Older children and adults learning to fly indoors need a small toy quadcopter drone that can bump into walls and land badly without ending the session. It should sit in the palm, hold itself level and fly on four channels: throttle, turn, forward and sideways. The flyer must be able to tell nose from tail in the air. Propeller guards are expected. There is no camera and no payload.

The hand transmitter (2.4 GHz) and the USB charging lead are existing products and stay unchanged. The charging lead suits a 3.7 V lithium battery and ends in a keyed two-pole connector of the BT2.0 pattern. Families will own spare batteries, so changing one must need no tool. The craft flies in dry rooms and in calm, dry weather outdoors.

| Need | Target or limit |
|---|---|
| Yearly volume | 200,000 |
| Length and width, over everything | 150 mm each at most |
| Height, standing | 45 mm at most |
| Flying mass | 50 g at most |
| Supply | 3.7 V |
| Power drawn in hover | 7 W at most |
| Flight on one charge, hovering | 0.12 h (about 7 min) |
| Full thrust, battery half full | at least 1.6 times the weight |
| Radio range in the open | at least 25 m |
| Steady push from a flat wall, any side | 1 N, propellers stay clear |
| Hard landing on one corner | 5 N upward at the point that touches, no lasting bend |
| Air temperature | 5 to 35 °C |
| Battery change | by hand, no tool |

**Design reasoning**

**What the seven watts allow**

Power and flight time bind before anything else. I budget 42 g for the craft, which is 0.41 N. Four 56 mm discs sweep 0.00985 m², so the ideal hover power is √(0.41³ / (2 × 1.2 × 0.00985)) = 1.7 W. Small brushed motors and small blades turn about a quarter of the electrical power into that, which puts me just under 7 W. Ideal power goes with one over the diameter, so 46 mm propellers would need about 8 W. Larger ones would fit: with the same gaps, the 150 mm limit allows about 65 mm. They need more torque for the same thrust and longer, softer guards. I stay at 56 mm.

Each rotor must lift 10.5 g in hover. I expect that at 15,200 rpm and 0.55 mN m. A 7 by 20 mm coreless motor of 12,000 rpm/V gives 0.8 mN m per ampere, so it draws about 0.77 A with its own friction. At full throttle on a half-full battery it should give 1.0 mN m at 20,700 rpm. Thrust goes with speed squared: 10.5 × (20,700 / 15,200)² = 19.5 g a rotor, or 78 g in all. A gear stage would pay only for a propeller too large for this motor. Even the 65 mm one needs only about 0.64 mN m, so I drive directly. The motor's two bronze bushes are the only rotor bearings.

At 56% duty the four motors take 4 × 0.77 × 0.56 = 1.7 A from the battery. Logic and lights bring that to 1.8 A, or 6.7 W. Over 0.12 h this is 0.8 Wh. If I count on 80% of a cell's charge, 250 mAh gives 0.74 Wh and falls short, while 300 mAh gives 0.89 Wh. I buy a 702030 pouch cell of 300 mAh and 9 g with its own protection board. It may deliver 7.5 A, against 5.6 A at full throttle.

**Keeping walls off the blades**

The motors stand on a 64 mm square, which leaves 8 mm between discs. Full rings round all four propellers would protect best. An arc of 123° at 33.3 mm radius is 72 mm of rod, and a full ring is 209 mm. At 3.5 mm² of polypropylene, the extra rod on four rings weighs 1.7 g. Power rises with weight to the power 1.5, so hover would go to 7.1 W before any extra struts, and rings 68.2 mm across would push the motors more than 4 mm further apart. I take the arcs. They reach 61.5° each side of the arm, and a flat wall needs only 45° to meet a guard first. The rod's outside lies 6.1 mm beyond the blade tips, and its inside 4.5 mm.

The rod is an ellipse, 1.6 by 2.8 mm, held by two struts 26° each side of the arm. A wall pushing with 1 N at 45° bends it over 10.9 mm. With a section modulus of 0.70 mm³ that is 16 MPa, about half of polypropylene's yield, and with the struts counted I estimate that the rod gives by 2 mm where it rises past the blades.

Each guard also carries its corner's leg, a slotted half ellipse 2.1 mm thick that curls under the motor. Legs on the shells would put the landing wear on the most complex piece. Here guard and leg are replaced together, and one screw holds both. At 5 N on the foot the lever to the leg's outermost point is 11.6 mm. The net section there is about 3.5 mm³, so the stress is 17 MPa.

**Arms that carry wires and landings**

The frame is two ABS shells, parted at z = 22.5 mm above the floor and dropping to 18 mm at the nose. Most walls are 1.05 mm. Each arm is a closed box with four wires inside. A landing of 5 N on the foot bends it over about 31 mm, or 155 N mm at the root. I estimate 3.5 mm³ for two loose half-channels, which would see 44 MPa, about where ABS yields. So three pairs of tabs keep the halves from sliding, the guard's screw clamps them at the tip, and a 1.4 mm keel runs below. I estimate 13 mm³ for the joined section, which gives 12 MPa.

Each motor is pressed between four crush ribs set on 6.8 mm for its 7.0 mm can, and stands on a peg. Windows in the pod let air reach the can. A hood on the upper shell reaches 0.85 mm in over the can's top edge, so a pull on the propeller cannot draw the motor out. The guard's ring slips round can and hood, and a 2 mm key stops it turning. Its 1.2 by 6 mm screw passes the upper shell into a spigot of the lower.

**Propellers that stay on**

The propellers are nylon, in two hands, with a pip on the clockwise blades and on the two arms that take them. White ones at the nose and black at the tail show the heading, as do blue lights in front and red behind. The hub holds by fit alone: a 0.95 mm bore grips the 1 mm shaft over 2.1 mm, above a guiding bore of 1.04 mm. The gripping bore may lie between 0.91 and 0.97 mm. At the largest, damp and warm, I estimate that it still holds 6 N and 3 mN m, against 0.2 N of thrust and 1 mN m. The bore must therefore be gauged in production.

**Battery, board and wires**

The cell slides in from the tail under a roofed deck, with the board above. The bay is 20.8 by 7.7 by 32.6 mm, so a cell at the large end of its tolerance still goes in, and one 7.0 mm thick can swell by up to 0.7 mm before the bay squeezes it. A swollen cell must not be flown or charged again. A screwed lid would need a tool. Instead a tongue 11 mm wide, cut from the bay's floor, carries two hooks 2.3 mm high. Bending its tip down by that much takes about 3 N and strains the ABS by about 1%. A foam pad at the front takes up the cell's length. There is no switch: pulling the BT2.0 plug isolates the craft.

The board is four-layer FR4, 19.4 by 29.5 by 0.8 mm, with controller, six-axis gyro, radio, regulator and motor switches. Its two screws go into blind holes, so no point faces the cell. The aerial is a 30 mm wire, about a quarter wave at 2.4 GHz. Plugs for sixteen arm leads would not fit under the canopy, so the leads are soldered from above where the board is cut back on the diagonals. The 1.1 mm power leads are pinched in a 0.9 mm notch between the shells, which keeps pulls off their joints.

**Making and assembling 200,000**

At this volume all plastic pieces are injection moulded. The upper shell is a straight pull. The lower needs one slide, out of the bay toward the tail, and shut-offs form the pod windows. The guard needs one slide for the leg's curl, and one guard mould serves all four corners. The foam is die cut.

Foam and lights go into the lower shell first, then the motors, then the board with its power leads and aerial. The arm leads are soldered, and the upper shell is lowered on and held by two screws from below. Each guard is hooked round its pod and screwed down. The propellers are pressed on with each pod on an anvil, and the cell goes in last. A propeller pulls off, and its guard then comes away with one screw; a motor means opening the shells and soldering.

**Check against the brief**

- Volume: the processes suit 200,000 a year, but capacity isn't shown. Mould cavities and cycle times for 800,000 guards, and stations for 3.2 million arm-lead joints, must be worked out.
- Length and width: met, 132 mm over the arcs.
- Height: met, 40 mm to the guards' ball tips.
- Mass: 42 g is a budget against the 50 g limit, not yet a sum. Bought parts take about 23 g; add up the rest from the model's volumes and weigh first samples.
- Supply: met, one 3.7 V cell with the charger's connector.
- Hover power: 6.7 W by calculation, a thin margin; to be tested.
- Flight time: 0.13 h on 80% of the charge; to be tested, also at 5 °C.
- Thrust: 78 / 42 = 1.9 times the weight by calculation; to be tested.
- Range: to be tested. The radio must first be matched to the existing transmitter's protocol on all four channels, which the design doesn't show.
- Wall push: an estimated 2 mm of give against 4.5 mm between rod and blade; to be tested.
- Landing: 17 MPa in the leg and an estimated 12 MPa in the arm, both below yield; to be tested, with the pull on the guard's screw.
- Temperature: propeller grip and battery to be tested at both ends.
- Battery change: met, by hand.

The guards have limits that are not settled. Between neighbouring balls there is a 42 mm opening on each side, where a chair leg or finger can reach the blades. About 1 N on an arc's end bends it into its propeller, and a fast crash can bend the rods for good. Before release the arcs need stiffer ends and a link across each opening, or the buyer must agree to go without; I have no answer yet. The controller is therefore meant to cut the motors when a rotor stalls. A stall at full throttle adds about 1.2 A, but one at hover throttle only 0.35 to 0.7 A, which a fixed threshold of 1 A would miss. In flight the threshold must therefore be 0.3 A up to hover throttle, and rise with the duty to 1 A at full throttle. This isn't in the model yet, which still has the fixed 1 A. Below hover a stall adds less still, roughly with the square of the throttle, so somewhere between 0.65 and 0.93 of hover throttle it slips under 0.3 A, and a slower rotor that stalls in flight can go unnoticed. That gap stays open; whether a shunt for each motor would close it must be worked out before release. First samples must show that hard turns and sudden full throttle don't trip it. I also expect the centre of mass 1.7 mm behind the motors' middle, which the gyro loop must trim out.

design.py (build123d, millimetres) builds the pieces and their assembly, and ends with product, the parts list, where each made piece names the folder of its shop programs. Its other words: bodies: what moves as one, the first standing still; joins: how the copies of a body hold; joints: a tree, each at 0 in the pose drawn; cables: drawn only; order: each copy with the way it comes from, and how far; show: about six seconds of the product at work; yearly: how many are made in a year; spec: the ratings, loads, sizes and flows of such a product; aside: pushed off its place meanwhile; drives: what moves each axis; balances: it walks, flies, swims or balances; tolerances: datums, sizes and fits that matter, by piece. Part 1 of 2:

FILE: design.py
"""Toy quadcopter: two moulded shells, four guards with legs, four coreless motors, one board and one cell."""
import functools
import math

from build123d import *


# ---- Layout. The nose points to -y. On an arm, x runs outward from the motor's axis and y across.
MOTOR_XY = 32
ARM_REACH = MOTOR_XY * math.sqrt(2)
# Corner: direction of the arm, sense of the rotor (1: anticlockwise from above), angle of the blades to the arm.
CORNERS = {"front right": (225, 1, 3), "front left": (315, -1, 1), "rear left": (45, 1, 9), "rear right": (135, -1, -4)}
SEAM_Z, NOSE_SEAM_Z = 22.5, 18
NOSE_STEP_Y, NOSE_HALF = (-17, -15.4), 10.9  # where the seam climbs from the nose to the arms
WALL, RIB, DRAFT = 1.05, 0.9, 1.5
SLOPE = math.tan(math.radians(1))  # draft of ribs, bosses and windows
LEAD_IN = 0.3
MARK_D, MARK_H, BLADE_MARK_R, ARM_MARK_X = 1.2, 0.15, 7, -15  # a pip marks the clockwise blades and the arms that take them

# ---- Skins. Rows: station, half width, z of the open side, z of the crown, fullness, depth of the flutes inside.
CANOPY = [(-24.5, 0.7, 17.4, 18.9, 2.4, 0), (-22.6, 5, 17.4, 20.2, 2.8, 0.45), (-20, 7.5, 17.4, 21.9, 3, 0.4),
          (-16.5, 9.9, 17.5, 24.1, 3, 0), (-12, 11.7, 19.5, 26.4, 2.9, 0), (-5, 12.7, 21.6, 28.6, 2.5, 0),
          (2, 13, 22, 29.6, 2.3, 0), (9, 12.3, 22, 29.8, 2.3, 0), (15, 10.4, 22, 29.3, 2.4, 0),
          (20, 8.2, 22, 28.4, 2.7, 0), (23.5, 6.2, 22, 27.6, 3, 0), (25.5, 4, 22, 26.8, 3, 0), (26.3, 1, 22, 25.2, 2.6, 0)]
FLUTE_X, FLUTE_W = 3.1, 1.8  # the wall bulges inward behind the nose's two scoops
SCOOP_R, SCOOP_LINE = 4, ((2.8, -23, 19.1), (3.3, -17, 23.85))
CHEEK, CHEEK_WAY = (7.4, -18.8, 20.45), (0.63, -0.62, 0.46)  # a point of the flat on each side of the nose, and the way that it faces
BELLY = [(-24.2, 0.9, 23, 16.8, 4, 0), (-22.4, 4.9, 23, 16.4, 5, 0), (-20, 7.4, 23, 15.9, 6, 0), (-16.5, 9.8, 23, 14.8, 5, 0),
         (-13, 11.5, 23, 14.3, 3.5, 0), (-5, 12.7, 23, 15.5, 2.6, 0), (2, 13, 23, 16, 2.5, 0), (9, 12.3, 23, 16.3, 2.6, 0),
         (15, 10.4, 23, 16.7, 3.2, 0), (20, 8.2, 23, 17, 4, 0), (23.5, 6.2, 23, 17.3, 4, 0), (25.5, 4, 23, 17.6, 4, 0),
         (26.3, 1, 23, 17.8, 4, 0)]
# Arm: station, half width, z of the ridge, fullness of the top.
ARM = [(-35.5, 3.4, 25, 1.8), (-28, 3.1, 24.8, 1.7), (-20, 2.9, 24.4, 1.7), (-13, 3, 24.5, 1.8), (-9, 3.8, 25.1, 2.1),
       (-4, 5.3, 26.1, 2.6), (0.5, 5.9, 26.3, 2.8), (4, 5.5, 26.2, 2.7), (7.5, 3.7, 25.4, 2.4), (9.6, 0.8, 23.8, 2.2)]
ARM_BOTTOM_Z, ARM_FLOOR_Z, ARM_GABLE = 20, 21.2, 0.3  # the gable draws the ridge up to a crease
ARM_TOP = [(x, half, SEAM_Z - 0.4, z, n, 0) for x, half, z, n in ARM]
ARM_UNDER = [(x, half, SEAM_Z + 0.4, ARM_BOTTOM_Z, 4, 0) for x, half, _, _ in ARM]
# A keel runs under each arm from the pod's brace to the bay's wall, and three pairs of tabs keep the arm's halves from sliding on each other
KEEL_W, KEEL = 1.4, [(-8, 20.4), (-8, 18.8), (-22, 18.4), (-26, 17.7), (-28.6, 15.6), (-30, 15.6), (-30, 20.4)]
TABS, TAB_L, TAB_Z, TAB_PLAY = [(-24.4, 1.9), (-18.7, 1.8), (-13, 1.9)], 2.6, (21.6, 23.2), 0.05  # x and y of each pair; z of tip and root

# ---- Motor: 7 x 20 coreless, 1 mm shaft.
CAN_D, CAN_L, MOTOR_Z = 7, 20, 11
SHAFT_D, SHAFT_OUT = 1, 4.8
CAN_CLEAR_D, CAN_PRESS_D, CRUSH_TIP_W = 7.1, 6.8, 0.15  # bores for the 7 mm can, and the crush ribs that grip it
CAN_WALL, MAGNET_R, WINDING_R = 0.35, 2.35, (2.55, 2.95)

# ---- Head of the upper shell: seat for the guard's ring, ramp whose toe keys the ring, and a hood that fills the ring's outer side.
RING_SEAT_Z = 26.6
RAMP_W, KEY_H = 2, 0.9
RAMP = [(-12, 23.8), (-3, 23.8), (-3, RING_SEAT_Z + KEY_H), (-4.9, RING_SEAT_Z + KEY_H), (-5, 28.3), (-5.7, 28.3), (-8.4, 25.8), (-12, 24.2)]
HOOD_R, HOOD_HALF_ANGLE, HOOD_TOP_Z, HOOD_PLAY = 4.55, 52, 31.9, 0.1
LIP_R, LIP_Z = 2.65, MOTOR_Z + CAN_L + 0.1  # the hood's lip lies over the can and keeps the motor in

# ---- Pod of the lower shell.
POD_R, POD_TIP_R, POD_Z = 4.65, 3.3, 9.6
POD_TOP_Z = 20.6
POD_WINDOW_W, POD_WINDOW_Z, POD_WINDOW_R = 3.5, 13.8, 1.3
OUTER_BRACE_W, INNER_BRACE_W = 1.4, 3.2
OUTER_BRACE = [(2, 10.9), (4.3, 10.9), (9, 21), (2, 21)]
INNER_BRACE = [(-2, 9.9), (-2, POD_TOP_Z), (-12.4, POD_TOP_Z), (-12, 19.9), (-9.4, 19.1), (-7.7, 17.5), (-3, 9.9)]
OUTER_GAP = [(4.62, 14.4), (4.95, 14.4), (7.7, 20.4), (7.8, 23), (4.5, 23)]
INNER_GAP = [(-4.62, 14.9), (-4.9, 14.9), (-6.9, 18.2), (-8.8, 20), (-10, 21.5), (-10.1, 23), (-4.5, 23)]
PEG_D, PEG_H, CAN_SEAT_H = 2, 0.5, 3.2
LEAD_SLOT_W, LEAD_SLOT_X = 1.2, (-5.3, -1.6)

# ---- Light: pre-wired 0805 chip LED, face down over a window beside the pod
LIGHT_X, LIGHT_Y, LIGHT_Z, LIGHT_WINDOW_D = -5.2, -3.1, 21, 1.1
LIGHT_L, LIGHT_W, LIGHT_H = 2, 1.25, 0.8

# ---- Cell, 702030 pouch with its protection board, and its bay, which takes a cell of up to 7.7 x 20.8 x 32.6
CELL_W, CELL_L, CELL_H, CELL_R, CELL_END_Y = 20, 31, 7, 1.5, 19
BAY_W, BAY_L, BAY_H, BAY_R, BAY_Z = 20.8, 32.6, 7.7, 1, 12.8
BAY_Y, BAY_DRAFT = CELL_END_Y - BAY_L, 0.5  # the bay widens toward its mouth
DECK_Y, DECK_Z = -2.5, 21.6  # front edge and top of the deck that roofs the bay
BOX_W, BOX_END_Y, BOX_R, BELLY_Z = 23.1, CELL_END_Y + 0.6, 2, 11.4  # the bay's outside
BOX_FACET = (5, 1.4)  # length and depth of the facet at each upper rear corner
TAIL_Y = 20.8  # the tail is solid from here on
# Latch: the floor between two slots is a springy tongue, whose T-shaped tip carries two square hooks behind the cell.
TONGUE_W, SLOT_W, HOOK_H, HOOK_L, HOOK_LAND, HOOK_PLAY = 11, 2.2, 2.3, 2.7, 0.5, 1
NOTCH_X, NOTCH_Y, NOTCH_W, NOTCH_H = (-9.1, -5.5), 19.3, 2.4, SEAM_Z - DECK_Z  # the shells pinch the power leads here
ARM_NOTCH_X, ARM_NOTCH_L = -30, 5.6  # each arm's four leads pass the belly's wall here

# ---- Screws: 1.2 pan-head tapping, each two diameters or more in its boss
SCREW_D, SCREW_L, GUARD_SCREW_L, HEAD_D, HEAD_H = 1.2, 3.5, 6, 2.3, 1
PILOT_D, TIP_ROOM, CLEAR_D, COUNTERBORE_D, BOSS_D = 0.95, 0.5, 1.5, 2.8, 3
SHELL_SCREWS = [(-18, 17.1, NOSE_SEAM_Z), (23.2, 21.75, SEAM_Z)]  # y, z of the head's seat, z of the seam; the rear head is sunk clear of the cell
# One screw at each motor draws guard, upper shell and lower shell together; the lower shell's boss is a spigot in the upper.
GUARD_SCREW, GUARD_SCREW_Z = (5.7, 2.3), 27.6
SPIGOT_D, SPIGOT_Z, SPIGOT_PLAY, SLEEVE_D, SLEEVE_Z, PAD_D = 2.7, 24.2, 0.1, 4.7, 23.2, 4

# ---- Board and foam pad
BOARD_Z, BOARD_T = 24.4, 0.8
BOARD_HALF = [(3.7, -10), (9.7, -4), (9.7, 4), (5, 8.7), (7.8, 11.5), (7.8, 14.5), (5.8, 19.5)]  # cut back on the diagonals, where the leads come up
BOARD_SCREWS = [(-8, 0), (8, 0)]
BOARD_POSTS, POST_D = [(-4.8, 13.5), (4.8, 13.5)], 1.6
PAD_R, PAD_PITCH, PAD_HOLE = 8.5, 1.3, 0.5  # a row of four lead holes across each arm's diagonal
POWER_PADS, POWER_HOLE = [(-1.2, 15.6), (-1.2, 17.8)], 0.9
AERIAL_PAD = (4.2, 17.4)
FOAM_W, FOAM_H, FOAM_T, FOAM_R = 10, 5.5, 4.5, 1
FOAM_Y, FOAM_Z, FOAM_PLAY = -15.35, 18.7, 0.3  # the pad's back and middle, in a pocket of the bay's front wall

# ---- Guard.
RING_R, RING_TOP_Z = 4.7, 31.1
RING_NOTCH_X, RING_NOTCH_Z = -1.6, 29.9  # a notch on each side, between the ring and the hood
ARC_R, ARC_HALF_ANGLE = 33.3, 61.5
STRUT_ANGLE, STRUT_ROOT_Y, STRUT_Z = 26.3, 3.9, (28.1, 29.8)
ARC_Z = [(0, 30.05), (14, 30), (STRUT_ANGLE, STRUT_Z[1]), (36, 30.4), (45, 32), (53, 34.5), (ARC_HALF_ANGLE, 38.2)]
ROD_W, ROD_H, STRUT_W, STRUT_H, BALL_D = 1.6, 2.8, 1.35, 2.6, 3.1
STRUT_FLARE_L, STRUT_FLARE_W, BALL_NECK_R = 2.6, 2.5, 1
WEB_X, WEB_TOP_Z = 8.2, 29.1
LEG_X, LEG_OUT, LEG_HALF_HEIGHT, LEG_T = 2.3, 12.6, 15.1, 2.1
LEG_FOOT_HALF, LEG_WAIST, LEG_TOP = 2.6, (3.6, 20), (6, 28.6)  # half width, z
LEG_SLOT_W, LEG_SLOT_Z = 1.7, (10, 24)
FOOT_R, LEG_EDGE_R = 2.1, 0.5

# ---- Propeller. Rows: radius, chord, offset of the chord's middle, blade angle, thickness.
BLADE = [(1, 2.7, 0, 26, 1.2), (3, 4, 0, 25, 1.1), (7, 6.6, -0.2, 21, 0.9), (12, 8.1, -0.3, 17, 0.85), (17, 8.2, -0.2, 15, 0.8),
         (22, 7.3, 0, 13, 0.75), (25.5, 6, 0.1, 12, 0.7), (27.3, 4.1, 0.2, 11, 0.7), (28, 1.5, 0.2, 11, 0.65)]
BLADE_Z, CAMBER = 2.7, 0.04
HUB_D, HUB_H, HUB_Z = 3.8, 5.9, 31.9
PROP_BORE, PROP_GRIP, PROP_GUIDE_D = 0.95, 2.1, 1.04  # grips the end of the 1 mm shaft with about 50 N, above a guiding bore
PROP_BORE_LIMITS = [-0.04, 0.02]  # the largest bore still grips when the nylon is damp and warm
PROP_BORE_DEPTH = MOTOR_Z + CAN_L + SHAFT_OUT - HUB_Z

# ---- Battery plug and socket, to the BT2.0 pattern: two keyed poles with 1 mm banana pins. They hang on their leads behind the tail
PLUG_PITCH, PLUG_W, PLUG_H, PLUG_L, PLUG_DEPTH = 2.2, 6.1, 3.8, 7.3, 4.5
SOCKET_L, SOCKET_WALL = 6.5, 0.55
PLUG_NOSE_W, PLUG_NOSE_H = PLUG_W - 2 * SOCKET_WALL, PLUG_H - 2 * SOCKET_WALL
PLUG_AT = Pos(0, 28.8, 16) * Rot(0, 0, -15) * Rot(-90, 0, 0)
WIRE_D, LIGHT_WIRE_D, POWER_WIRE_D = 0.5, 0.4, 1.1  # the power leads are 24 AWG

ARMS = [Rot(0, 0, way) * Pos(ARM_REACH, 0, 0) for way, _, _ in CORNERS.values()]
ALONG_Y = Rot(0, 0, 90)
MIN_Z = (Align.CENTER, Align.CENTER, Align.MIN)


# ---------------------------------------------------------------- shapes that several pieces use

def eased(rows, count):
    """Rows at even steps on a curve through the given ones that never overshoots them."""
    steps = [math.hypot(b[0] - a[0], b[1] - a[1]) for a, b in zip(rows, rows[1:])]
    rates = [[(v - u) / h for u, v in zip(a, b)] for a, b, h in zip(rows, rows[1:], steps)]
    slopes = [rates[0], *([2 * p * q / (p + q) if p * q > 0 else 0 for p, q in zip(a, b)] for a, b in zip(rates, rates[1:])), rates[-1]]
    out = []
    for i in range(count):
        s, k = i * sum(steps) / (count - 1), 0
        while k < len(steps) - 1 and s > steps[k]:
            s, k = s - steps[k], k + 1
        t, h = s / steps[k], steps[k]
        out.append(tuple((1 + 2 * t) * (1 - t) ** 2 * a + t * (1 - t) ** 2 * h * p + t * t * (3 - 2 * t) * b + t * t * (t - 1) * h * q
                         for a, b, p, q in zip(rows[k], rows[k + 1], slopes[k], slopes[k + 1])))
    return out


def arch(x, half, base, crown, fullness, flute, points, gable):
    """One section of a skin: a drafted superellipse that stands on, or hangs from, its open side. A gable raises its crown to a crease."""
    high, rim = crown - base, []
    lean = min(math.tan(math.radians(DRAFT)) * abs(high), 0.4 * half)
    for k in range(points):
        c, s = math.cos(math.pi * k / (points - 1)), abs(math.sin(math.pi * k / (points - 1)))
        r = (abs(c) ** fullness + s ** fullness) ** (-1 / fullness)
        y = (half - lean * r * s) * r * c
        rim.append(Vector(x, y, base + r * s * (high - flute * math.exp(-((abs(y) - FLUTE_X) / FLUTE_W) ** 2)) + gable * (1 - abs(y) / half) ** 2))
    runs = (rim[:points // 2 + 1], rim[points // 2:]) if gable else (rim,)
    return Face(Wire([*(Edge.make_spline(run, parameters=list(range(len(run)))) for run in runs), Edge.make_line(rim[-1], rim[0])]))


def inset(rows, depth):
    """The rows of the room that lies at a depth inside a skin."""
    fine, out = eased(rows, 200), []
    for a, (x, half, base, crown, fullness, flute), b in zip(fine, fine[1:], fine[2:]):
        side = math.copysign(1, crown - base)
        half -= depth * math.hypot(1, (b[1] - a[1]) / (b[0] - a[0]))
        crown -= side * depth * math.hypot(1, (b[3] - a[3]) / (b[0] - a[0]))
        if half > 0.9 and side * (crown - base) > 0.3 and rows[0][0] + depth < x < rows[-1][0] - depth:
            out.append((x, half, base - side * 0.1, crown, fullness, flute))
    return out


def skin(rows, depth=0, sections=22, points=13, gable=0):
    """A smooth solid along x through the rows, or the room at a depth inside it."""
    with BuildPart() as solid:
        loft([arch(*row[:5], row[5] * depth / WALL, points, gable) for row in eased(inset(rows, depth) if depth else rows, sections)])
    return solid.part


@functools.cache
def canopy(depth=0):
    return ALONG_Y * skin(CANOPY, depth, 30, 25)


@functools.cache
def belly(depth=0):
    return ALONG_Y * skin(BELLY, depth, 26, 21)


@functools.cache
def arm_top(depth=0):
    return skin(ARM_TOP, depth, gable=0 if depth else ARM_GABLE)


@functools.cache
def arm_under(depth=0):
    return skin(ARM_UNDER, depth)


def slab(outline, width, plane=Plane.XZ, spread=0):
    """An outline on an upright plane, extruded evenly to both sides; with spread, each side leans out by that slope toward the top."""
    low, high = min(z for _, z in outline), max(z for _, z in outline)
    grow = spread * (high - low)
    with BuildPart() as solid:
        with BuildSketch(plane):
            Polygon(*outline, align=None)
        extrude(amount=width / 2 + 2 * abs(grow), both=True)
        if spread:
            with BuildSketch(Plane.YZ if plane == Plane.XZ else Plane.XZ):
                Polygon((-width / 2 + grow, low), (width / 2 - grow, low), (width / 2, high), (-width / 2, high), align=None)
            extrude(amount=50, both=True, mode=Mode.INTERSECT)
    return solid.part


def wedge(x, y, length, width, z_root, z_tip):
    """A rib or window, length by width at its tip, that grows by the draft toward its root."""
    grow = 2 * SLOPE * abs(z_tip - z_root)
    with BuildPart() as solid:
        for z, more in ((z_root, grow), (z_tip, 0)):
            with BuildSketch(Plane.XY.offset(z)):
                with Locations((x, y)):
                    Rectangle(length + more, width + more)
        loft(ruled=True)
    return solid.part


def turned(*profile):
    """A solid of revolution about z from its (radius, z) profile."""
    with BuildPart() as solid:
        with BuildSketch(Plane.XZ):
            Polygon(*profile, align=None)
        revolve(axis=Axis.Z)
    return solid.part


def post(d, z_root, z_tip):
    """A boss or core pin, d across at its tip, that grows by the draft toward its root."""
    return turned((0, z_root), (d / 2 + SLOPE * abs(z_tip - z_root), z_root), (d / 2, z_tip), (0, z_tip))


def crush_rib(*rows):
    """A V-shaped rib in a bore round z. Rows: radius of its tip, z."""
    with BuildPart() as rib:
        for r, z in rows:
            with BuildSketch(Plane.XY.offset(z)):
                Polygon((r, CRUSH_TIP_W / 2), (r, -CRUSH_TIP_W / 2), (r + 0.6, -0.6 - CRUSH_TIP_W / 2), (r + 0.6, 0.6 + CRUSH_TIP_W / 2), align=None)
        loft(ruled=True)
    return rib.part


def pilot(z_mouth, z_end):
    """A tapping screw's pilot hole with its lead-in."""
    way, r = math.copysign(1, z_end - z_mouth), PILOT_D / 2
    return turned((0, z_mouth), (r + 0.2, z_mouth), (r, z_mouth + way * LEAD_IN), (r, z_end), (0, z_end))


def sector(radius, half_angle, z_foot, z_top):
    """A drafted slice about +x, with its point on the axis."""
    with BuildPart() as solid:
        with BuildSketch(Plane.XY.offset(z_foot)):
            Polygon((0, 0), *((radius * math.cos(math.radians(a)), radius * math.sin(math.radians(a))) for a in (-half_angle, 0, half_angle)), align=None)
        extrude(amount=z_top - z_foot, taper=1)
    return solid.part


def tabs(play=0):
    """The tabs that hang from an arm's upper half, or, with play, their pockets in the lower half."""
    with BuildPart() as tab:
        add(wedge(0, 0, TAB_L + 2 * play, RIB + 2 * play, TAB_Z[1], TAB_Z[0] - 2 * play))
        if not play:
            chamfer(tab.faces().sort_by(Axis.Z)[0].edges(), 0.2)
    return [Pos(x, side * y, 0) * tab.part for x, y in TABS for side in (1, -1)]


def spigot(play=0):
    """The boss for a guard's screw, or, with play, its socket."""
    r = SPIGOT_D / 2 + play
    return Pos(*GUARD_SCREW) * turned((0, ARM_FLOOR_Z - 0.2), (r + 0.05, ARM_FLOOR_Z - 0.2), (r, SPIGOT_Z - LEAD_IN), (r - LEAD_IN, SPIGOT_Z), (0, SPIGOT_Z))


def pip():
    """A round mark whose top lies at z = 0."""
    return turned((0, -0.6), (MARK_D / 2 + 0.15, -0.6), (MARK_D / 2 - 0.15, 0), (0, 0))


@functools.cache
def above_seam():
    """All that lies above the seam between the shells."""
    with BuildPart() as space:
        with Locations((0, 0, SEAM_Z)):
            Box(140, 140, 30, align=MIN_Z)
        add(slab([(-30, NOSE_SEAM_Z), (NOSE_STEP_Y[0], NOSE_SEAM_Z), (NOSE_STEP_Y[1], SEAM_Z), (-31, SEAM_Z)], 2 * NOSE_HALF, Plane.YZ))
    return space.part


# ---------------------------------------------------------------- upper shell

def can_room():
    """The bore round a motor, up to the hood's lip."""
    return turned((0, SEAM_Z - 1), (CAN_CLEAR_D / 2 + 0.08, SEAM_Z - 1), (CAN_CLEAR_D / 2, LIP_Z - 0.25), (CAN_CLEAR_D / 2 - 0.25, LIP_Z), (0, LIP_Z))


def screw_way():
    """The hole for a guard's screw, from the pad down into the socket."""
    return Pos(*GUARD_SCREW) * post(CLEAR_D, RING_SEAT_Z + 0.5, SPIGOT_Z - 0.5)


def make_upper_shell():
    with BuildPart() as hood:
        add(turned((LIP_R - 0.1, RING_SEAT_Z - 0.5), (HOOD_R + 0.09, RING_SEAT_Z - 0.5), (HOOD_R, HOOD_TOP_Z - LEAD_IN), (HOOD_R - LEAD_IN, HOOD_TOP_Z), (LIP_R, HOOD_TOP_Z)))
        add(sector(2 * HOOD_R, HOOD_HALF_ANGLE, RING_SEAT_Z - 0.6, HOOD_TOP_Z + 0.1), mode=Mode.INTERSECT)
    with BuildPart() as arm:
        add(arm_top())
        add(post(2 * RING_R, RING_SEAT_Z - 2.6, RING_SEAT_Z))
        add(slab(RAMP, RAMP_W, spread=-SLOPE))
        with Locations(GUARD_SCREW):  # a pad under the guard's web
            add(post(PAD_D, SLEEVE_Z + 0.1, RING_SEAT_Z))
        add(hood.part)
        split(bisect_by=Plane.XY.offset(SEAM_Z), keep=Keep.TOP)
        add(can_room(), mode=Mode.SUBTRACT)
    with BuildPart() as sleeve:  # round the spigot
        with Locations(GUARD_SCREW):
            add(post(SLEEVE_D, RING_SEAT_Z, SLEEVE_Z))
        add(arm_top(WALL / 2), mode=Mode.INTERSECT)
    with BuildPart() as bosses:  # for the shell screws, cored up to the wall
        for y, _, seam in SHELL_SCREWS:
            with Locations((0, y, 0)):
                add(post(BOSS_D, seam + 8, seam))
        add(wedge(0, SHELL_SCREWS[1][0] + BOSS_D / 2, BOSS_D - 0.4, BOSS_D, 30, SEAM_Z))
        add(canopy(WALL / 2), mode=Mode.INTERSECT)
    with BuildPart() as shell:
        add(canopy())
        add(above_seam(), mode=Mode.INTERSECT)
        for side in (1, -1):  # two scoops leave a ridge down the nose, and each cheek is a flat with a creased edge
            low, high = (Vector(side * x, y, z) for x, y, z in SCOOP_LINE)
            with BuildSketch(Plane((low + high) / 2, x_dir=(high - low).cross(Vector(0, 0, 1)), z_dir=high - low)):
                with Locations((0, -SCOOP_R)):
                    Circle(SCOOP_R)
            extrude(amount=8, both=True, mode=Mode.SUBTRACT)
            split(bisect_by=Plane((side * CHEEK[0], *CHEEK[1:]), z_dir=(side * CHEEK_WAY[0], *CHEEK_WAY[1:])), keep=Keep.BOTTOM)
        with Locations(*ARMS):
            add(arm.part)
        add(canopy(WALL), mode=Mode.SUBTRACT)
        with Locations(*ARMS):
            add(arm_top(WALL), mode=Mode.SUBTRACT)
            add([sleeve.part, *tabs()])
            add([spigot(SPIGOT_PLAY), screw_way()], mode=Mode.SUBTRACT)
        with Locations(*ARMS[1::2]):
            add(Pos(ARM_MARK_X, 0, ARM[3][2] + ARM_GABLE + MARK_H / 2) * pip())
        add(bosses.part)
        add([Pos(0, y, 0) * pilot(seam, seat + SCREW_L + TIP_ROOM + 0.7) for y, seat, seam in SHELL_SCREWS], mode=Mode.SUBTRACT)
    return shell.part


# ---------------------------------------------------------------- lower shell

@functools.cache
def pod_openings():
    """The motor's bore round its peg, the two side windows, the gaps above the braces, and the slot for the leads."""
    r, floor = CAN_CLEAR_D / 2, MOTOR_Z - PEG_H
    with BuildPart() as window:
        add(wedge(0, 0, POD_WINDOW_W, 2 * POD_R - 0.05, SEAM_Z + 0.5, POD_WINDOW_Z))
        fillet(window.faces().sort_by(Axis.Z)[0].edges().filter_by(Axis.Y), POD_WINDOW_R)
    with BuildPart() as openings:
        add(turned((0, MOTOR_Z), (PEG_D / 2, MOTOR_Z), (PEG_D / 2 + 0.1, floor), (r - 0.5, floor), (r, MOTOR_Z + 0.1), (r + 0.11, ARM_FLOOR_Z - 0.4),
                   (r + 0.11 + LEAD_IN, ARM_FLOOR_Z + 0.1), (0, ARM_FLOOR_Z + 0.1)))
        with PolarLocations(0, 4, start_angle=45):  # four crush ribs grip the can, straight at the foot and drafted above
            add(crush_rib((CAN_PRESS_D / 2, floor - 1), (CAN_PRESS_D / 2, floor + CAN_SEAT_H), (CAN_D / 2 - 0.01, ARM_FLOOR_Z - 1.7),
                          (r + 0.2, ARM_FLOOR_Z - 0.6)), mode=Mode.SUBTRACT)
        add(window.part)
        add(slab(OUTER_GAP, OUTER_BRACE_W + 0.25, spread=SLOPE))
        add(slab(INNER_GAP, INNER_BRACE_W + 0.25, spread=SLOPE))
        add(wedge(sum(LEAD_SLOT_X) / 2, 0, LEAD_SLOT_X[1] - LEAD_SLOT_X[0], LEAD_SLOT_W, SEAM_Z, POD_Z - 0.2))
    return openings.part


def light_seat():
    """The light's pocket and window"""
    with BuildPart() as seat:
        with Locations((LIGHT_X, LIGHT_Y)):
            add([wedge(0, 0, LIGHT_L + 0.15, LIGHT_W + 0.15, SEAM_Z + 0.5, LIGHT_Z), post(LIGHT_WINDOW_D, LIGHT_Z + 0.1, ARM_BOTTOM_Z - 0.2)])
    return seat.part


def bay_growth(y):
    """How far each wall of the bay has fallen back at y."""
    return (y - DECK_Y) * math.tan(math.radians(BAY_DRAFT))


def bay_floor(y):
    return BAY_Z - bay_growth(y)


def bay_tunnel(end=28, more=0):
    """The roofed part of the bay, out through the tail; with more, it reaches that far into its walls."""
    with BuildPart() as tunnel:
        for y in (DECK_Y - 0.5, end):
            with BuildSketch(Plane.XZ.offset(-y)):
                with Locations((0, BAY_Z + BAY_H / 2)):
                    RectangleRounded(BAY_W + 2 * (bay_growth(y) + more), BAY_H + 2 * (bay_growth(y) + more), BAY_R + more)
        loft(ruled=True)
    return tunnel.part


def bay_well():
    """The front of the bay, which is open to the canopy, with the foam pad's pocket."""
    top, foot = SEAM_Z + 1, FOAM_Z - FOAM_H / 2 - FOAM_PLAY
    lean = SLOPE * (top - BAY_Z)
    with BuildPart() as well:
        add(slab([(BAY_Y, bay_floor(BAY_Y)), (DECK_Y, BAY_Z), (DECK_Y + lean, top), (BAY_Y - lean, top)], BAY_W + 0.1 + lean, Plane.YZ, SLOPE / 2))
        fillet([edge for edge in well.edges() if edge.center().Y < DECK_Y - 1 and edge.center().Z < top - 1], BAY_R - 0.1)
        add(wedge(0, FOAM_Y + FOAM_T / 2, FOAM_W + 2 * FOAM_PLAY, FOAM_T - 2 * SLOPE * (FOAM_Z - foot), top + 0.5, foot))
    return well.part


def bay_box():
    """The bay from outside: floor, walls and deck."""
    front, (long, deep) = BAY_Y - WALL, BOX_FACET
    with BuildPart() as box:
        add(wedge(0, (front + BOX_END_Y) / 2, BOX_W, BOX_END_Y - front, DECK_Z, BELLY_Z))
        fillet([edge for edge in box.edges() if edge.center().Y < BOX_END_Y - 1 and edge.center().Z < DECK_Z - 1], BOX_R)
        for side in (1, -1):
            split(bisect_by=Plane((side * BOX_W / 2, BOX_END_Y - long, DECK_Z), z_dir=(side, deep / long, 1)), keep=Keep.BOTTOM)
    return box.part


def latch_slots():
    """A slot on each side of the tongue, which also gives a hook its catching face."""
    with BuildPart() as slot:
        add(wedge(0, (DECK_Y - SLOT_W / 2 + CELL_END_Y) / 2, SLOT_W, CELL_END_Y - DECK_Y + SLOT_W / 2, BELLY_Z - 0.5, BAY_Z + HOOK_H))
        fillet([edge for edge in slot.faces().sort_by(Axis.Y)[0].edges() if edge.length > SLOT_W + 1], SLOT_W / 2 - 0.1)
    return [Pos(side * (TONGUE_W + SLOT_W) / 2, 0, 0) * slot.part for side in (1, -1)]


def tail_recess(end=28):
    """The rear screw's head lies in a groove that is open to the tail."""
    y, seat, _ = SHELL_SCREWS[1]
    with BuildPart() as groove:
        with BuildSketch(Plane.XY.offset(seat)):
            with Locations((0, y)):
                Circle(COUNTERBORE_D / 2)
                Rectangle(COUNTERBORE_D, end - y, align=(Align.CENTER, Align.MIN))
        extrude(amount=-2)
    return groove.part


def power_notch():
    return wedge(sum(NOTCH_X) / 2, NOTCH_Y, NOTCH_X[1] - NOTCH_X[0], NOTCH_W, SEAM_Z + 1, DECK_Z)


def arm_notch():
    return wedge(ARM_NOTCH_X, 0, ARM_NOTCH_L, NOTCH_W, SEAM_Z + 1, DECK_Z)


def floored(room, z):
    """A room with a flat floor."""
    return room.split(Plane.XY.offset(z), keep=Keep.TOP)


def make_lower_shell():
    with BuildPart() as arm:
        add(turned((0, POD_Z), (POD_TIP_R, POD_Z), (POD_R - 0.15, MOTOR_Z), (POD_R, POD_TOP_Z), (0, POD_TOP_Z)))
        add([slab(OUTER_BRACE, OUTER_BRACE_W, spread=SLOPE), slab(INNER_BRACE, INNER_BRACE_W, spread=SLOPE), slab(KEEL, KEEL_W, spread=SLOPE)])
        add(arm_under())
        split(bisect_by=Plane.XY.offset(SEAM_Z), keep=Keep.BOTTOM)
        add(floored(arm_under(WALL), ARM_FLOOR_Z), mode=Mode.SUBTRACT)
        add([pod_openings(), light_seat(), *tabs(TAB_PLAY)], mode=Mode.SUBTRACT)
        add(spigot())
        with Locations(GUARD_SCREW):
            add(pilot(SPIGOT_Z, GUARD_SCREW_Z - GUARD_SCREW_L - TIP_ROOM), mode=Mode.SUBTRACT)
    with BuildPart() as room:  # the nose and the tray above the deck, less the tail, the ribs under the cheeks, the foam's wall and the nose boss
        add(belly(WALL))
        add([wedge(0, BAY_Y - RIB + 25, 40, 50, BELLY_Z, DECK_Z), wedge(0, TAIL_Y + 5, 40, 10, BELLY_Z, SEAM_Z + 1)], mode=Mode.SUBTRACT)
        add([wedge(side * NOSE_HALF, NOSE_STEP_Y[1] + 0.8, 4.4, 1.3, BELLY_Z, SEAM_Z + 1) for side in (1, -1)], mode=Mode.SUBTRACT)
        add(wedge(0, FOAM_Y - RIB + 1.5, FOAM_W + 2 * (FOAM_PLAY + WALL), 3, BELLY_Z, BAY_Z + BAY_H - FOAM_PLAY), mode=Mode.SUBTRACT)
        with Locations((0, SHELL_SCREWS[0][0], 0)):
            add(post(COUNTERBORE_D + 2, BELLY_Z, NOSE_SEAM_Z), mode=Mode.SUBTRACT)
    with BuildPart() as hooks:  # the tongue's tip; the cell rides over the hooks' sloping backs
        root, tip, span = CELL_END_Y - 0.5, CELL_END_Y + HOOK_L, TONGUE_W + 2 * SLOT_W - 0.2
        top = bay_floor(CELL_END_Y) + HOOK_H
        add(slab([(root, BELLY_Z), (tip, BELLY_Z), (tip, bay_floor(tip)), (CELL_END_Y + HOOK_LAND, top), (root, top)], span, Plane.YZ))
        add(slab([(root - 1, bay_floor(root - 1)), (tip + 1, bay_floor(tip + 1)), (tip + 1, top + 1), (root - 1, top + 1)], TONGUE_W + 0.2, Plane.YZ), mode=Mode.SUBTRACT)
    with BuildPart() as fittings:  # the board's bosses and posts
        with Locations(*BOARD_SCREWS):
            add(post(BOSS_D, DECK_Z - 0.2, BOARD_Z))
        with Locations(*BOARD_POSTS):
            add(post(POST_D, DECK_Z - 0.2, BOARD_Z))
    with BuildPart() as holes:  # for screws and leads
        with Locations(*BOARD_SCREWS):
            add(pilot(BOARD_Z, BOARD_Z + BOARD_T - SCREW_L - TIP_ROOM))  # blind, so that no screw faces the cell
        add([Pos(0, SHELL_SCREWS[0][0], 0) * post(COUNTERBORE_D, BELLY_Z, SHELL_SCREWS[0][1]), tail_recess()])
        add([Pos(0, y, 0) * post(CLEAR_D, seam + 1, seat - 0.5) for y, seat, seam in SHELL_SCREWS])
        add(power_notch())
        with Locations(*ARMS):
            add(arm_notch())
    with BuildPart() as shell:
        add(belly())
        add(bay_box())
        add(above_seam(), mode=Mode.SUBTRACT)
        with Locations(*ARMS):
            add(arm.part)
        add(room.part, mode=Mode.SUBTRACT)
        add(bay_tunnel(), mode=Mode.SUBTRACT)
        add(bay_well(), mode=Mode.SUBTRACT)
        for side in (1, -1):  # the floor stands back from the hooks
            add(wedge(side * span / 2, CELL_END_Y, 2 * HOOK_PLAY, 2 * HOOK_PLAY, BELLY_Z - 0.5, BAY_Z), mode=Mode.SUBTRACT)
        add([hooks.part, fittings.part])
        add(latch_slots(), mode=Mode.SUBTRACT)
        add(holes.part, mode=Mode.SUBTRACT)
    return shell.part


# ---------------------------------------------------------------- guard

def on_arc(angle, z, radius=ARC_R):
    return Vector(radius * math.cos(math.radians(angle)), radius * math.sin(math.radians(angle)), z)


def arc_path():
    """The middle line of the guard's arc, from ball to ball."""
    half = eased(ARC_Z, 13)
    return Edge.make_spline([on_arc(-angle, z) for angle, z in half[:0:-1]] + [on_arc(*station) for station in half])


def leg_outline(less=0):
    """The leg seen along the arm: it tapers to the foot and flares into the web."""
    foot, waist, top = (LEG_FOOT_HALF - less, -1), (LEG_WAIST[0] - less, LEG_WAIST[1]), (LEG_TOP[0] - less, LEG_TOP[1])
    with BuildSketch(Plane.YZ) as outline:
        with BuildLine():
            side = Line(foot, waist)
            TangentArc(waist, top, tangent=side % 1)
            Polyline(top, (top[0], 32), (0, 32))
            Line((0, foot[1]), foot)
            mirror(about=Plane.YZ)
        make_face()
    return outline.sketch


def leg_slot():
    with BuildPart() as slot:
        with BuildSketch(Plane.YZ.offset(WEB_X)):
            with Locations((0, sum(LEG_SLOT_Z) / 2)):
                SlotOverall(LEG_SLOT_Z[1] - LEG_SLOT_Z[0], LEG_SLOT_W + 0.15, rotation=90)
        extrude(amount=LEG_X + LEG_OUT - WEB_X + 0.5, taper=1)
    return slot.part


def guard_bore():
    """The ring's bore, widened on its outer side for the hood, and the screw's hole under a recess for its head"""
    foot, top = RING_SEAT_Z - 0.5, RING_TOP_Z + 1
    with BuildPart() as pocket:
        add(post(2 * (HOOD_R + 2 * HOOD_PLAY), top, foot))
        with Locations((-2 * HOOD_PLAY, 0, 0)):
            add(sector(2 * HOOD_R, HOOD_HALF_ANGLE, top, foot), mode=Mode.INTERSECT)
    with BuildPart() as bore:
        add([post(CAN_CLEAR_D, top, foot), pocket.part, Pos(*GUARD_SCREW) * post(CLEAR_D, top, foot)])
        with BuildSketch(Plane.XY.offset(GUARD_SCREW_Z)):
            SlotCenterPoint(Vector(GUARD_SCREW) * 0.75, GUARD_SCREW, HEAD_D + 0.3)
        extrude(amount=top - GUARD_SCREW_Z, taper=-1)
    return bore.part


def make_guard():
    with BuildPart() as leg:
        with BuildSketch(Plane.XZ):
            with Locations((LEG_X, LEG_HALF_HEIGHT)):
                Ellipse(LEG_OUT, LEG_HALF_HEIGHT)
                Ellipse(LEG_OUT - LEG_T, LEG_HALF_HEIGHT - LEG_T, mode=Mode.SUBTRACT)
            Polygon((LEG_X, -1), (20, -1), (20, 32), (WEB_X - 0.3, 32), (WEB_X - 0.3, 20), (LEG_X, 20), align=None, mode=Mode.INTERSECT)
        extrude(amount=8, both=True)
        extrude(leg_outline(), amount=20, mode=Mode.INTERSECT)
        fillet(leg.faces().sort_by(Axis.X)[0].edges().sort_by(SortBy.LENGTH)[:2], FOOT_R)
        fillet([edge for edge in leg.edges() if edge.bounding_box().max.X > WEB_X + 0.1 or edge.center().Z < 4 and edge.bounding_box().size.Z < 1], LEG_EDGE_R)
        add(leg_slot(), mode=Mode.SUBTRACT)
    path = arc_path()
    strut_end = on_arc(STRUT_ANGLE, STRUT_Z[1])
    web_half = STRUT_ROOT_Y + WEB_X * (strut_end.Y - STRUT_ROOT_Y) / strut_end.X
    with BuildPart() as guard:
        for k in range(25):
            at = path @ (k / 24)
            with BuildSketch(Plane(at, x_dir=(path % (k / 24)).cross(Vector(0, 0, 1)), z_dir=path % (k / 24))):
                Ellipse(ROD_W / 2, ROD_H / 2)
        loft()
        with Locations(path @ 0, path @ 1):
            Sphere(BALL_D / 2)
        fillet(guard.edges(Select.NEW).filter_by(GeomType.BSPLINE), BALL_NECK_R)
        for side in (1, -1):
            root, end = Vector(0, side * STRUT_ROOT_Y, STRUT_Z[0]), on_arc(side * STRUT_ANGLE, STRUT_Z[1])
            tip = Plane(end, x_dir=(end - root).cross(Vector(0, 0, 1)), z_dir=end - root)
            with BuildSketch(tip.offset(-STRUT_FLARE_L)):
                Ellipse(STRUT_W / 2, STRUT_H / 2)
            extrude(amount=STRUT_FLARE_L - (end - root).length)
            for k in range(4):  # the strut blends into the arc
                with BuildSketch(tip.offset(STRUT_FLARE_L * (k / 3 - 1))):
                    Ellipse(STRUT_W / 2 + (STRUT_FLARE_W - STRUT_W) / 2 * (k / 3) ** 2, STRUT_H / 2)
            loft()
        add(turned((0, RING_SEAT_Z), (RING_R - 0.05, RING_SEAT_Z), (RING_R, STRUT_Z[0]), (RING_R - 0.1, RING_TOP_Z - 0.3), (RING_R - 0.35, RING_TOP_Z), (0, RING_TOP_Z)))
        with BuildSketch(Plane.XY.offset(RING_SEAT_Z)):
            Polygon((0, -STRUT_ROOT_Y), (WEB_X, -web_half), (WEB_X, web_half), (0, STRUT_ROOT_Y), align=None)
        extrude(amount=WEB_TOP_Z - RING_SEAT_Z)
        add(leg.part)
        add(guard_bore(), mode=Mode.SUBTRACT)
        add(wedge(RING_NOTCH_X + RING_R, 0, 2 * RING_R, 3 * RING_R, RING_TOP_Z + 1, RING_NOTCH_Z), mode=Mode.SUBTRACT)
        with Locations((-RING_R, 0, RING_SEAT_Z)):  # keyway for the ramp's toe
            Box(3, RAMP_W + 0.25, 2 * (KEY_H + 0.2), mode=Mode.SUBTRACT)
    return guard.part


# ---------------------------------------------------------------- propellers

def blade_section(r, chord, offset, angle, thick, hand):
    """A cambered aerofoil whose leading edge is the high one."""
    slope, rim = math.tan(math.radians(angle)), []
    for t in (math.pi / 2 + k * math.pi / 10 for k in range(20)):
        c, s = math.cos(t), math.sin(t)
        y = offset + chord / 2 * c
        fill = 1 + 0.35 * c * c + 0.12 * c
        rim.append(Vector(r, hand * y, BLADE_Z + y * slope + CAMBER * chord * s * s + thick / 2 * s * fill))
    return Face(Wire([Edge.make_spline(rim, periodic=True, parameters=list(range(21)))]))


def propeller(hand):
    with BuildPart() as blade:
        loft([blade_section(*row, hand) for row in eased(BLADE, 24)])
    with BuildPart() as prop:
        add(turned((0, 0), (HUB_D / 2 - 0.05, 0), (HUB_D / 2, BLADE_Z), (HUB_D / 2 - 0.08, HUB_H), (0, HUB_H)))
        fillet(prop.edges().sort_by(Axis.Z)[-1], 1.2)
        with PolarLocations(0, 2):
            add(blade.part)
        if hand < 0:
            with PolarLocations(BLADE_MARK_R, 2):
                _, chord, _, angle, thick = BLADE[2]
                add(Pos(0, 0, BLADE_Z + CAMBER * chord + thick / 2 + MARK_H) * Rot(hand * angle, 0, 0) * pip())
        guide, grip = PROP_GUIDE_D / 2, PROP_BORE_DEPTH - PROP_GRIP
        add(turned((0, 0), (guide + LEAD_IN, 0), (guide, LEAD_IN), (guide, grip - LEAD_IN), (PROP_BORE / 2, grip), (PROP_BORE / 2, PROP_BORE_DEPTH),
                   (0, PROP_BORE_DEPTH)), mode=Mode.SUBTRACT)
    return prop.part


def make_propeller_ccw():
    return propeller(1)


def make_propeller_cw():
    return propeller(-1)


# ---------------------------------------------------------------- board and pad

def lead_offsets(arm):
    """Where an arm's four lead holes lie across it, from the board's middle line outward: motor minus, motor plus, light minus, light plus."""
    inward = math.copysign(1, arm.position.X * arm.position.Y)
    return [inward * k * PAD_PITCH for k in (1.5, 0.5, -0.5, -1.5)]


def lead_pads(arm):
    return [tuple((arm * Pos(PAD_R - ARM_REACH, y, 0)).position)[:2] for y in lead_offsets(arm)]


BOARD_OUTLINE = BOARD_HALF + [(-x, y) for x, y in BOARD_HALF[::-1]]


def make_board():
    with BuildPart() as board:
        with BuildSketch():
            Polygon(*BOARD_OUTLINE, align=None)
            with Locations(*BOARD_SCREWS):
                Circle(CLEAR_D / 2, mode=Mode.SUBTRACT)
            with Locations(AERIAL_PAD, *(pad for arm in ARMS for pad in lead_pads(arm))):
                Circle(PAD_HOLE / 2, mode=Mode.SUBTRACT)
            with Locations(*POWER_PADS):
                Circle(POWER_HOLE / 2, mode=Mode.SUBTRACT)
        extrude(amount=BOARD_T)
    return board.part


def make_foam_pad():  # meets the cell end on and presses it back against the hooks
    with BuildPart() as pad:
        with BuildSketch():
            RectangleRounded(FOAM_W, FOAM_H, FOAM_R)
        extrude(amount=FOAM_T)
    return pad.part


# ---------------------------------------------------------------- bought parts

def make_motor_case():
    """Steel can with its brush cap, and the hollow magnet that carries two bronze bushes."""
    r, bush, inner = CAN_D / 2, SHAFT_D / 2 + 0.02, CAN_D / 2 - CAN_WALL
    return turned((0, 0), (r - LEAD_IN, 0), (r, LEAD_IN), (r, CAN_L - 0.4), (r - 0.4, CAN_L), (1.3, CAN_L), (1.2, CAN_L - 0.15), (bush, CAN_L - 0.15),
                  (bush, 18), (0.8, 18), (0.8, 6), (bush, 6), (bush, 4.2), (MAGNET_R, 4.2), (MAGNET_R, 18.6), (inner, 18.6), (inner, 2),
                  (1.2, 2), (1.2, 0.8), (0, 0.8))


def make_motor_rotor():
    """Shaft, commutator and bell-shaped winding."""
    r, top = SHAFT_D / 2, CAN_L + SHAFT_OUT
    return turned((0, 0.82), (0.8, 0.82), (0.8, 2.6), (WINDING_R[1], 2.6), (WINDING_R[1], 18), (WINDING_R[0], 18), (WINDING_R[0], 3.4),
                  (0.9, 3.4), (0.9, 4.15), (r, 4.15), (r, top - 0.15), (r - 0.15, top), (0, top))


def make_cell():
    with BuildPart() as cell:
        with BuildSketch(Plane.XZ):
            RectangleRounded(CELL_W, CELL_H, CELL_R, align=(Align.CENTER, Align.MIN))
        extrude(amount=CELL_L)
        fillet([edge for end in cell.faces().filter_by(Axis.Y) for edge in end.edges()], 1)
    return cell.part


def make_light():
    with BuildPart() as light:
        Box(LIGHT_L, LIGHT_W, LIGHT_H, align=MIN_Z)
    return light.part


def tapping_screw(length):
    r = SCREW_D / 2
    with BuildPart() as screw:
        add(turned((0, -length), (0.1, -length), (r, 0.8 * SCREW_D - length), (r, 0), (HEAD_D / 2, 0), (HEAD_D / 2, 0.55), (0.75, HEAD_H), (0, HEAD_H)))
        with Locations((0, 0, HEAD_H)):
            Box(1.2, 0.3, 1, mode=Mode.SUBTRACT)
            Box(0.3, 1.2, 1, mode=Mode.SUBTRACT)
    return screw.part


def make_screw():
    return tapping_screw(SCREW_L)


def make_guard_screw():
    return tapping_screw(GUARD_SCREW_L)


def make_plug():
    """The cell's plug; its nose points to -x and carries the key."""
    with BuildPart() as plug:
        Box(PLUG_DEPTH, PLUG_NOSE_W, PLUG_NOSE_H, align=(Align.MAX, Align.CENTER, Align.CENTER))
        chamfer(plug.faces().sort_by(Axis.X)[0].edges(), LEAD_IN)
        Box(PLUG_L - PLUG_DEPTH, PLUG_W, PLUG_H, align=(Align.MIN, Align.CENTER, Align.CENTER))
        Box(PLUG_DEPTH - 1, 1, PLUG_H / 2, align=(Align.MAX, Align.CENTER, Align.MIN))
    return plug.part


def make_socket():
    with BuildPart() as socket:
        Box(SOCKET_L, PLUG_W, PLUG_H, align=(Align.MAX, Align.CENTER, Align.CENTER))
        fillet(socket.edges().filter_by(Axis.X), 0.3)
        Box(PLUG_DEPTH, PLUG_NOSE_W - 0.04, PLUG_NOSE_H - 0.04, align=(Align.MAX, Align.CENTER, Align.CENTER), mode=Mode.SUBTRACT)
        Box(PLUG_DEPTH, 1.1, PLUG_H, align=(Align.MAX, Align.CENTER, Align.MIN), mode=Mode.SUBTRACT)
    return socket.part

# ---------------------------------------------------------------- assembly

MOTORS = [arm * Pos(0, 0, MOTOR_Z) for arm in ARMS]
HUBS = [arm * Pos(0, 0, HUB_Z) * Rot(0, 0, angle) for arm, (_, _, angle) in zip(ARMS, CORNERS.values())]

if __name__ == "__main__":
    guard, case, rotor, light = make_guard(), make_motor_case(), make_motor_rotor(), make_light()
    ccw, cw, screw, guard_screw = make_propeller_ccw(), make_propeller_cw(), make_screw(), make_guard_screw()
    assembly = Compound(children=[
        Location() * make_lower_shell(),  # Lower shell-1
        Location() * make_upper_shell(),  # Upper shell-1
        *[arm * guard for arm in ARMS],  # Guard
        *[place * case for place in MOTORS[0::2]],  # CCW motor
        *[place * rotor for place in MOTORS[0::2]],  # CCW motor rotor
        *[place * case for place in MOTORS[1::2]],  # CW motor
        *[place * rotor for place in MOTORS[1::2]],  # CW motor rotor
        HUBS[0] * ccw,  # White CCW propeller-1
        HUBS[1] * cw,  # White CW propeller-1
        HUBS[2] * ccw,  # Black CCW propeller-1
        HUBS[3] * cw,  # Black CW propeller-1
        *[arm * Pos(LIGHT_X, LIGHT_Y, LIGHT_Z) * light for arm in ARMS[:2]],  # Front LED
        *[arm * Pos(LIGHT_X, LIGHT_Y, LIGHT_Z) * light for arm in ARMS[2:]],  # Rear LED
        Pos(0, 0, BOARD_Z) * make_board(),  # Control board-1
        Pos(0, FOAM_Y, FOAM_Z) * Rot(-89, 0, 0) * make_foam_pad(),  # Foam pad-1
        *[Pos(x, y, BOARD_Z + BOARD_T) * screw for x, y in BOARD_SCREWS],  # Board screw
        *[Pos(0, y, seat) * Rot(180, 0, 0) * screw for y, seat, _ in SHELL_SCREWS],  # Shell screw
        *[arm * Pos(*GUARD_SCREW, GUARD_SCREW_Z) * guard_screw for arm in ARMS],  # Guard screw
        Pos(0, CELL_END_Y - 0.02, bay_floor(CELL_END_Y)) * Rot(-BAY_DRAFT, 0, 0) * make_cell(),  # Battery-1
        PLUG_AT * make_plug(),  # Battery plug-1
        PLUG_AT * make_socket(),  # Power socket-1
    ])


# ---------------------------------------------------------------- product

def at(place, x=0, y=0, z=0):
    """A point of a placed frame."""
    return [round(v, 2) for v in (place * Pos(x, y, z)).position]


def way(place, x, y, z):
    """A direction of a placed frame."""
    return [round(v, 3) for v in (place * Pos(x, y, z)).position - place.position]


def stations(place, *points):
    """Points of a cable, each with its direction, in a placed frame."""
    return [["airframe", at(place, *point), way(place, *heading)] for point, heading in points]


def onto_board(arm, y, z, hole):
    """From an arm's root, up past the board's edge and flat onto its top, where the stripped end is soldered into its hole."""
    pad, top = PAD_R - ARM_REACH, BOARD_Z + BOARD_T + WIRE_D / 2
    return stations(arm, ((pad + 7.5, y, z), (-1, 0, 0)), ((pad + 3, (y + 3 * hole) / 4, BOARD_Z - 0.7), (-2, 0.5 * (hole - y), 3)),
                    ((pad + 1.6, hole, top), (-2, 0, 1)), ((pad, hole, top), (-4, 0, -1)))


def motor_lead(arm, side, hole):
    """From the brush cap, up the pod's slot and along the arm, above the light's leads."""
    y = side * (WIRE_D / 2 + 0.03)
    return stations(arm, ((-2, y, MOTOR_Z), (-3, 0, -2)), ((-3, y, MOTOR_Z - 0.32), (-1, 0, 0)), ((-4.7, y, MOTOR_Z + 1.4), (0, 0, 1)),
                    ((-4.75, y, 15.5), (0, 0, 1)), ((-6.6, y, 19.8), (-2, 0, 3)), ((-12, y, SEAM_Z), (-1, 0, 0))) + onto_board(arm, y, SEAM_Z, hole)


def light_lead(arm, side, hole):
    """From the light's back, round into the arm and along its floor."""
    y, z = side * (LIGHT_WIRE_D / 2 + 0.03), DECK_Z + LIGHT_WIRE_D / 2 + 0.1
    return stations(arm, ((LIGHT_X - side * LIGHT_L / 3, LIGHT_Y + y, LIGHT_Z + LIGHT_H + LIGHT_WIRE_D / 2), (-3, 1, 0)),
                    ((-9, y - 1.6, z), (-2, 1, 0)), ((-14, y, z), (-1, 0, 0))) + onto_board(arm, y, z, hole)


HERE, NOTCH_Z = Location(), SEAM_Z - NOTCH_H / 2
SOCKET_ENDS = [stations(PLUG_AT, ((-SOCKET_L, side * PLUG_PITCH / 2, 0), (1, 0, 0))) for side in (-1, 1)]
PLUG_ENDS = [stations(PLUG_AT, ((PLUG_L - PLUG_DEPTH, side * PLUG_PITCH / 2, 0), (1, 0, 0))) for side in (-1, 1)]
LEAD_COLOURS = {1: ("black", "white"), -1: ("blue", "red")}  # minus, plus
ROTORS = [("CCW motor-1", "CCW motor rotor-1", "White CCW propeller-1"), ("CW motor-1", "CW motor rotor-1", "White CW propeller-1"),
          ("CCW motor-2", "CCW motor rotor-2", "Black CCW propeller-1"), ("CW motor-2", "CW motor rotor-2", "Black CW propeller-1")]
LIGHTS = ["Front LED-1", "Front LED-2", "Rear LED-1", "Rear LED-2"]
MOTOR_NAME = "coreless DC motor 7 x 20, 3.7 V 1.4 A, 12000 rpm/V, 0.9 ohm, with leads, "
UP, DOWN = [0, 0, 1], [0, 0, -1]


def spin(turns):
    """All four rotors, each in its own sense."""
    return {f"{corner} rotor": sense * 360 * turns for corner, (_, sense, _) in CORNERS.items()}


product = {
    "name": "Toy quadcopter with propeller guards",
    "yearly": 200000,
    "pieces": {
        "Lower shell": {"folder": "lower_shell", "material": "ABS", "finish": "black plastic"},
        "Upper shell": {"folder": "upper_shell", "material": "ABS", "finish": "black plastic"},
        "Guard": {"folder": "guard", "material": "PP", "finish": "black plastic"},
        "White CCW propeller": {"folder": "propeller_ccw", "material": "PA6", "finish": "white plastic"},
        "Black CCW propeller": {"folder": "propeller_ccw", "material": "PA6", "finish": "black plastic"},
        "White CW propeller": {"folder": "propeller_cw", "material": "PA6", "finish": "white plastic"},
        "Black CW propeller": {"folder": "propeller_cw", "material": "PA6", "finish": "black plastic"},
        "Control board": {"folder": "control_board", "material": "FR4", "finish": "green plastic"},
        "Foam pad": {"folder": "foam_pad", "material": "foam", "finish": "dark grey foam"},
        "CCW motor": {"bought": MOTOR_NAME + "anticlockwise", "material": "steel", "finish": "nickel", "grams": 2.8},
        "CCW motor rotor": {"bought": MOTOR_NAME + "anticlockwise", "material": "steel", "finish": "steel", "grams": 0.55},
        "CW motor": {"bought": MOTOR_NAME + "clockwise", "material": "steel", "finish": "nickel", "grams": 2.8},
        "CW motor rotor": {"bought": MOTOR_NAME + "clockwise", "material": "steel", "finish": "steel", "grams": 0.55},
        "Front LED": {"bought": "pre-wired 0805 blue LED 3 V 20 mA", "material": "epoxy", "finish": "blue plastic", "grams": 0.02},
        "Rear LED": {"bought": "pre-wired 0805 red LED 2 V 20 mA", "material": "epoxy", "finish": "red plastic", "grams": 0.02},
        "Battery": {"bought": "lithium polymer battery 702030, 3.7 V 300 mAh 25C, with protection board", "finish": "aluminium", "grams": 9},
        "Battery plug": {"bought": "keyed BT2.0 plug, 2 poles, 9 A, on the battery's leads", "material": "PA6", "finish": "#c0281e plastic", "grams": 0.3},
        "Power socket": {"bought": "keyed BT2.0 socket, 2 banana pins, 9 A, with leads", "material": "PA6", "finish": "#c0281e plastic", "grams": 0.5},
        "Board screw": {"bought": f"TAPPING {SCREW_D}x{SCREW_L}"},
        "Shell screw": {"bought": f"TAPPING {SCREW_D}x{SCREW_L}"},
        "Guard screw": {"bought": f"TAPPING {SCREW_D}x{GUARD_SCREW_L}", "finish": "blackened steel"},
    },
    "bodies": {"airframe": ["Lower shell-1"], **{f"{corner} propeller": list(copies[1:]) for corner, copies in zip(CORNERS, ROTORS)}},
    "joins": [
        *[[case, "Lower shell-1", "press"] for case, _, _ in ROTORS],
        *[[blades, shaft, "press"] for _, shaft, blades in ROTORS],
        *[[lamp, "Lower shell-1", "glue"] for lamp in LIGHTS],
        ["Battery-1", "Lower shell-1", "snap"],  # in front of the tongue's hooks; 3 N on its tip frees the cell, and the foam pushes it out
        ["Foam pad-1", "Lower shell-1", "glue"],  # self-adhesive
        ["Battery plug-1", "Power socket-1", "press"],  # plugged by hand and held by the friction of the contacts
    ],
    "tolerances": {blades.removesuffix("-1"): {"features": [{"at": [0, 0, round(PROP_BORE_DEPTH - PROP_GRIP / 2, 2)], "d": PROP_BORE, "size": PROP_BORE_LIMITS}]}
                   for _, _, blades in ROTORS},
    "joints": [{"name": f"{corner} rotor", "type": "hinge", "on": "airframe", "moves": f"{corner} propeller", "at": at(motor, z=CAN_L), "axis": UP}
               for corner, motor in zip(CORNERS, MOTORS)],
    # Direct drive, 0.8 mN m an ampere. Hover: 0.55 mN m, 0.77 A, 15,200 rpm and 10.5 g of thrust a rotor.
    # Full throttle, from 3.7 V behind the 0.12 ohm of cell, plug and shunt: 1 mN m, 1.37 A, 20,700 rpm and 19.5 g.
    "drives": [{"joint": f"{corner} rotor", "by": list(copies[:2]), "rated": 0.00055, "peak": 0.001, "speed": 20700 * 6, "brake": False}
               for corner, copies in zip(CORNERS, ROTORS)],
    "balances": True,
    # Rails: VBAT, 3.7 V from the cell (7.5 A) through its protection board, plug and socket (9 A) to J1, 1.8 A in hover and 5.6 A at full throttle;
    #   +2V8 from the regulator U4, 40 mA, for the controller U1, the gyro U2 and the radio U3, all on the board.
    # Motors: 1.4 A each from VBAT, switched by Q1 to Q4 (5 A) with flyback diodes D1 to D4, by one lead pair an arm from J2 to J5.
    # Stall: U1 averages the current at the shunt R14 over 0.2 s, and cuts the motors when it lies above what their duties draw running free:
    #   by 1 A in flight, and by 0.2 A while the gyro shows the craft lying still.
    # Lights: 10 mA each from VBAT through R5 to R8, switched by Q5, by a second pair an arm. Aerial: a 30 mm wire from J6.
    # There are no brakes, encoders or stop button: pull-downs hold the motors off, and pulling the plug cuts everything.
    "cables": [
        *[{"d": WIRE_D, "finish": f"{colour} plastic", "through": motor_lead(arm, side, hole)} for arm, (_, sense, _) in zip(ARMS, CORNERS.values())
          for side, colour, hole in zip((sense, -sense), LEAD_COLOURS[sense], lead_offsets(arm)[:2])],
        *[{"d": LIGHT_WIRE_D, "finish": f"{colour} plastic", "through": light_lead(arm, side, hole)} for arm, (_, sense, _) in zip(ARMS, CORNERS.values())
          for side, colour, hole in zip((sense, -sense), ("black", "red"), lead_offsets(arm)[2:])],
        {"d": POWER_WIRE_D, "finish": "#c0281e plastic", "through": stations(
            HERE, ((*POWER_PADS[0], BOARD_Z), (-2, 1, -3)), ((-4.6, 17.7, NOTCH_Z), (-2, 1, 0)), ((-8.6, NOTCH_Y - 0.55, NOTCH_Z), (-1, 0.1, 0)),
            ((-12.5, 19.4, 21.6), (-1, 0.4, -0.2)), ((-15.3, 23, 19.2), (0, 1, -0.9)), ((-12.4, 28.4, 16.6), (0.8, 1, 0))) + SOCKET_ENDS[0]},
        {"d": POWER_WIRE_D, "finish": "black plastic", "through": stations(
            HERE, ((*POWER_PADS[1], BOARD_Z), (-2, 1, -3)), ((-4.6, 19.5, NOTCH_Z), (-3, 1, 0)), ((-8.6, NOTCH_Y + 0.55, NOTCH_Z), (-1, 0.1, 0)),
            ((-12.2, 23.4, 21.4), (-0.1, 1, -0.1)), ((-12.2, 29, 19.4), (0, 1, -0.9)), ((-10.2, 31, 15.8), (1, 0.2, -0.7))) + SOCKET_ENDS[1]},
        {"d": POWER_WIRE_D, "finish": "#c0281e plastic", "through": PLUG_ENDS[0] + stations(
            HERE, ((7.5, 26.4, 17.2), (1, -0.6, 0)), ((10, 23, 17), (0, -1, -0.1)), ((7.5, CELL_END_Y, 17), (-1, -1, 0)))},
        {"d": POWER_WIRE_D, "finish": "black plastic", "through": PLUG_ENDS[1] + stations(
            HERE, ((6.2, 24, 15.6), (-0.1, -1, 0.2)), ((4, CELL_END_Y, 16.6), (-0.3, -1, 0)))},
        {"d": WIRE_D, "finish": "white plastic", "through": stations(
            HERE, ((*AERIAL_PAD, BOARD_Z + BOARD_T), (0, 0, 1)), ((4.2, 15, 26.9), (0, -1, 0)), ((4, 2, 27), (-0.1, -1, 0)),
            ((0, -2.5, 26.9), (-1, 0, 0)), ((-4, 2, 27), (0, 1, 0)))},
    ],
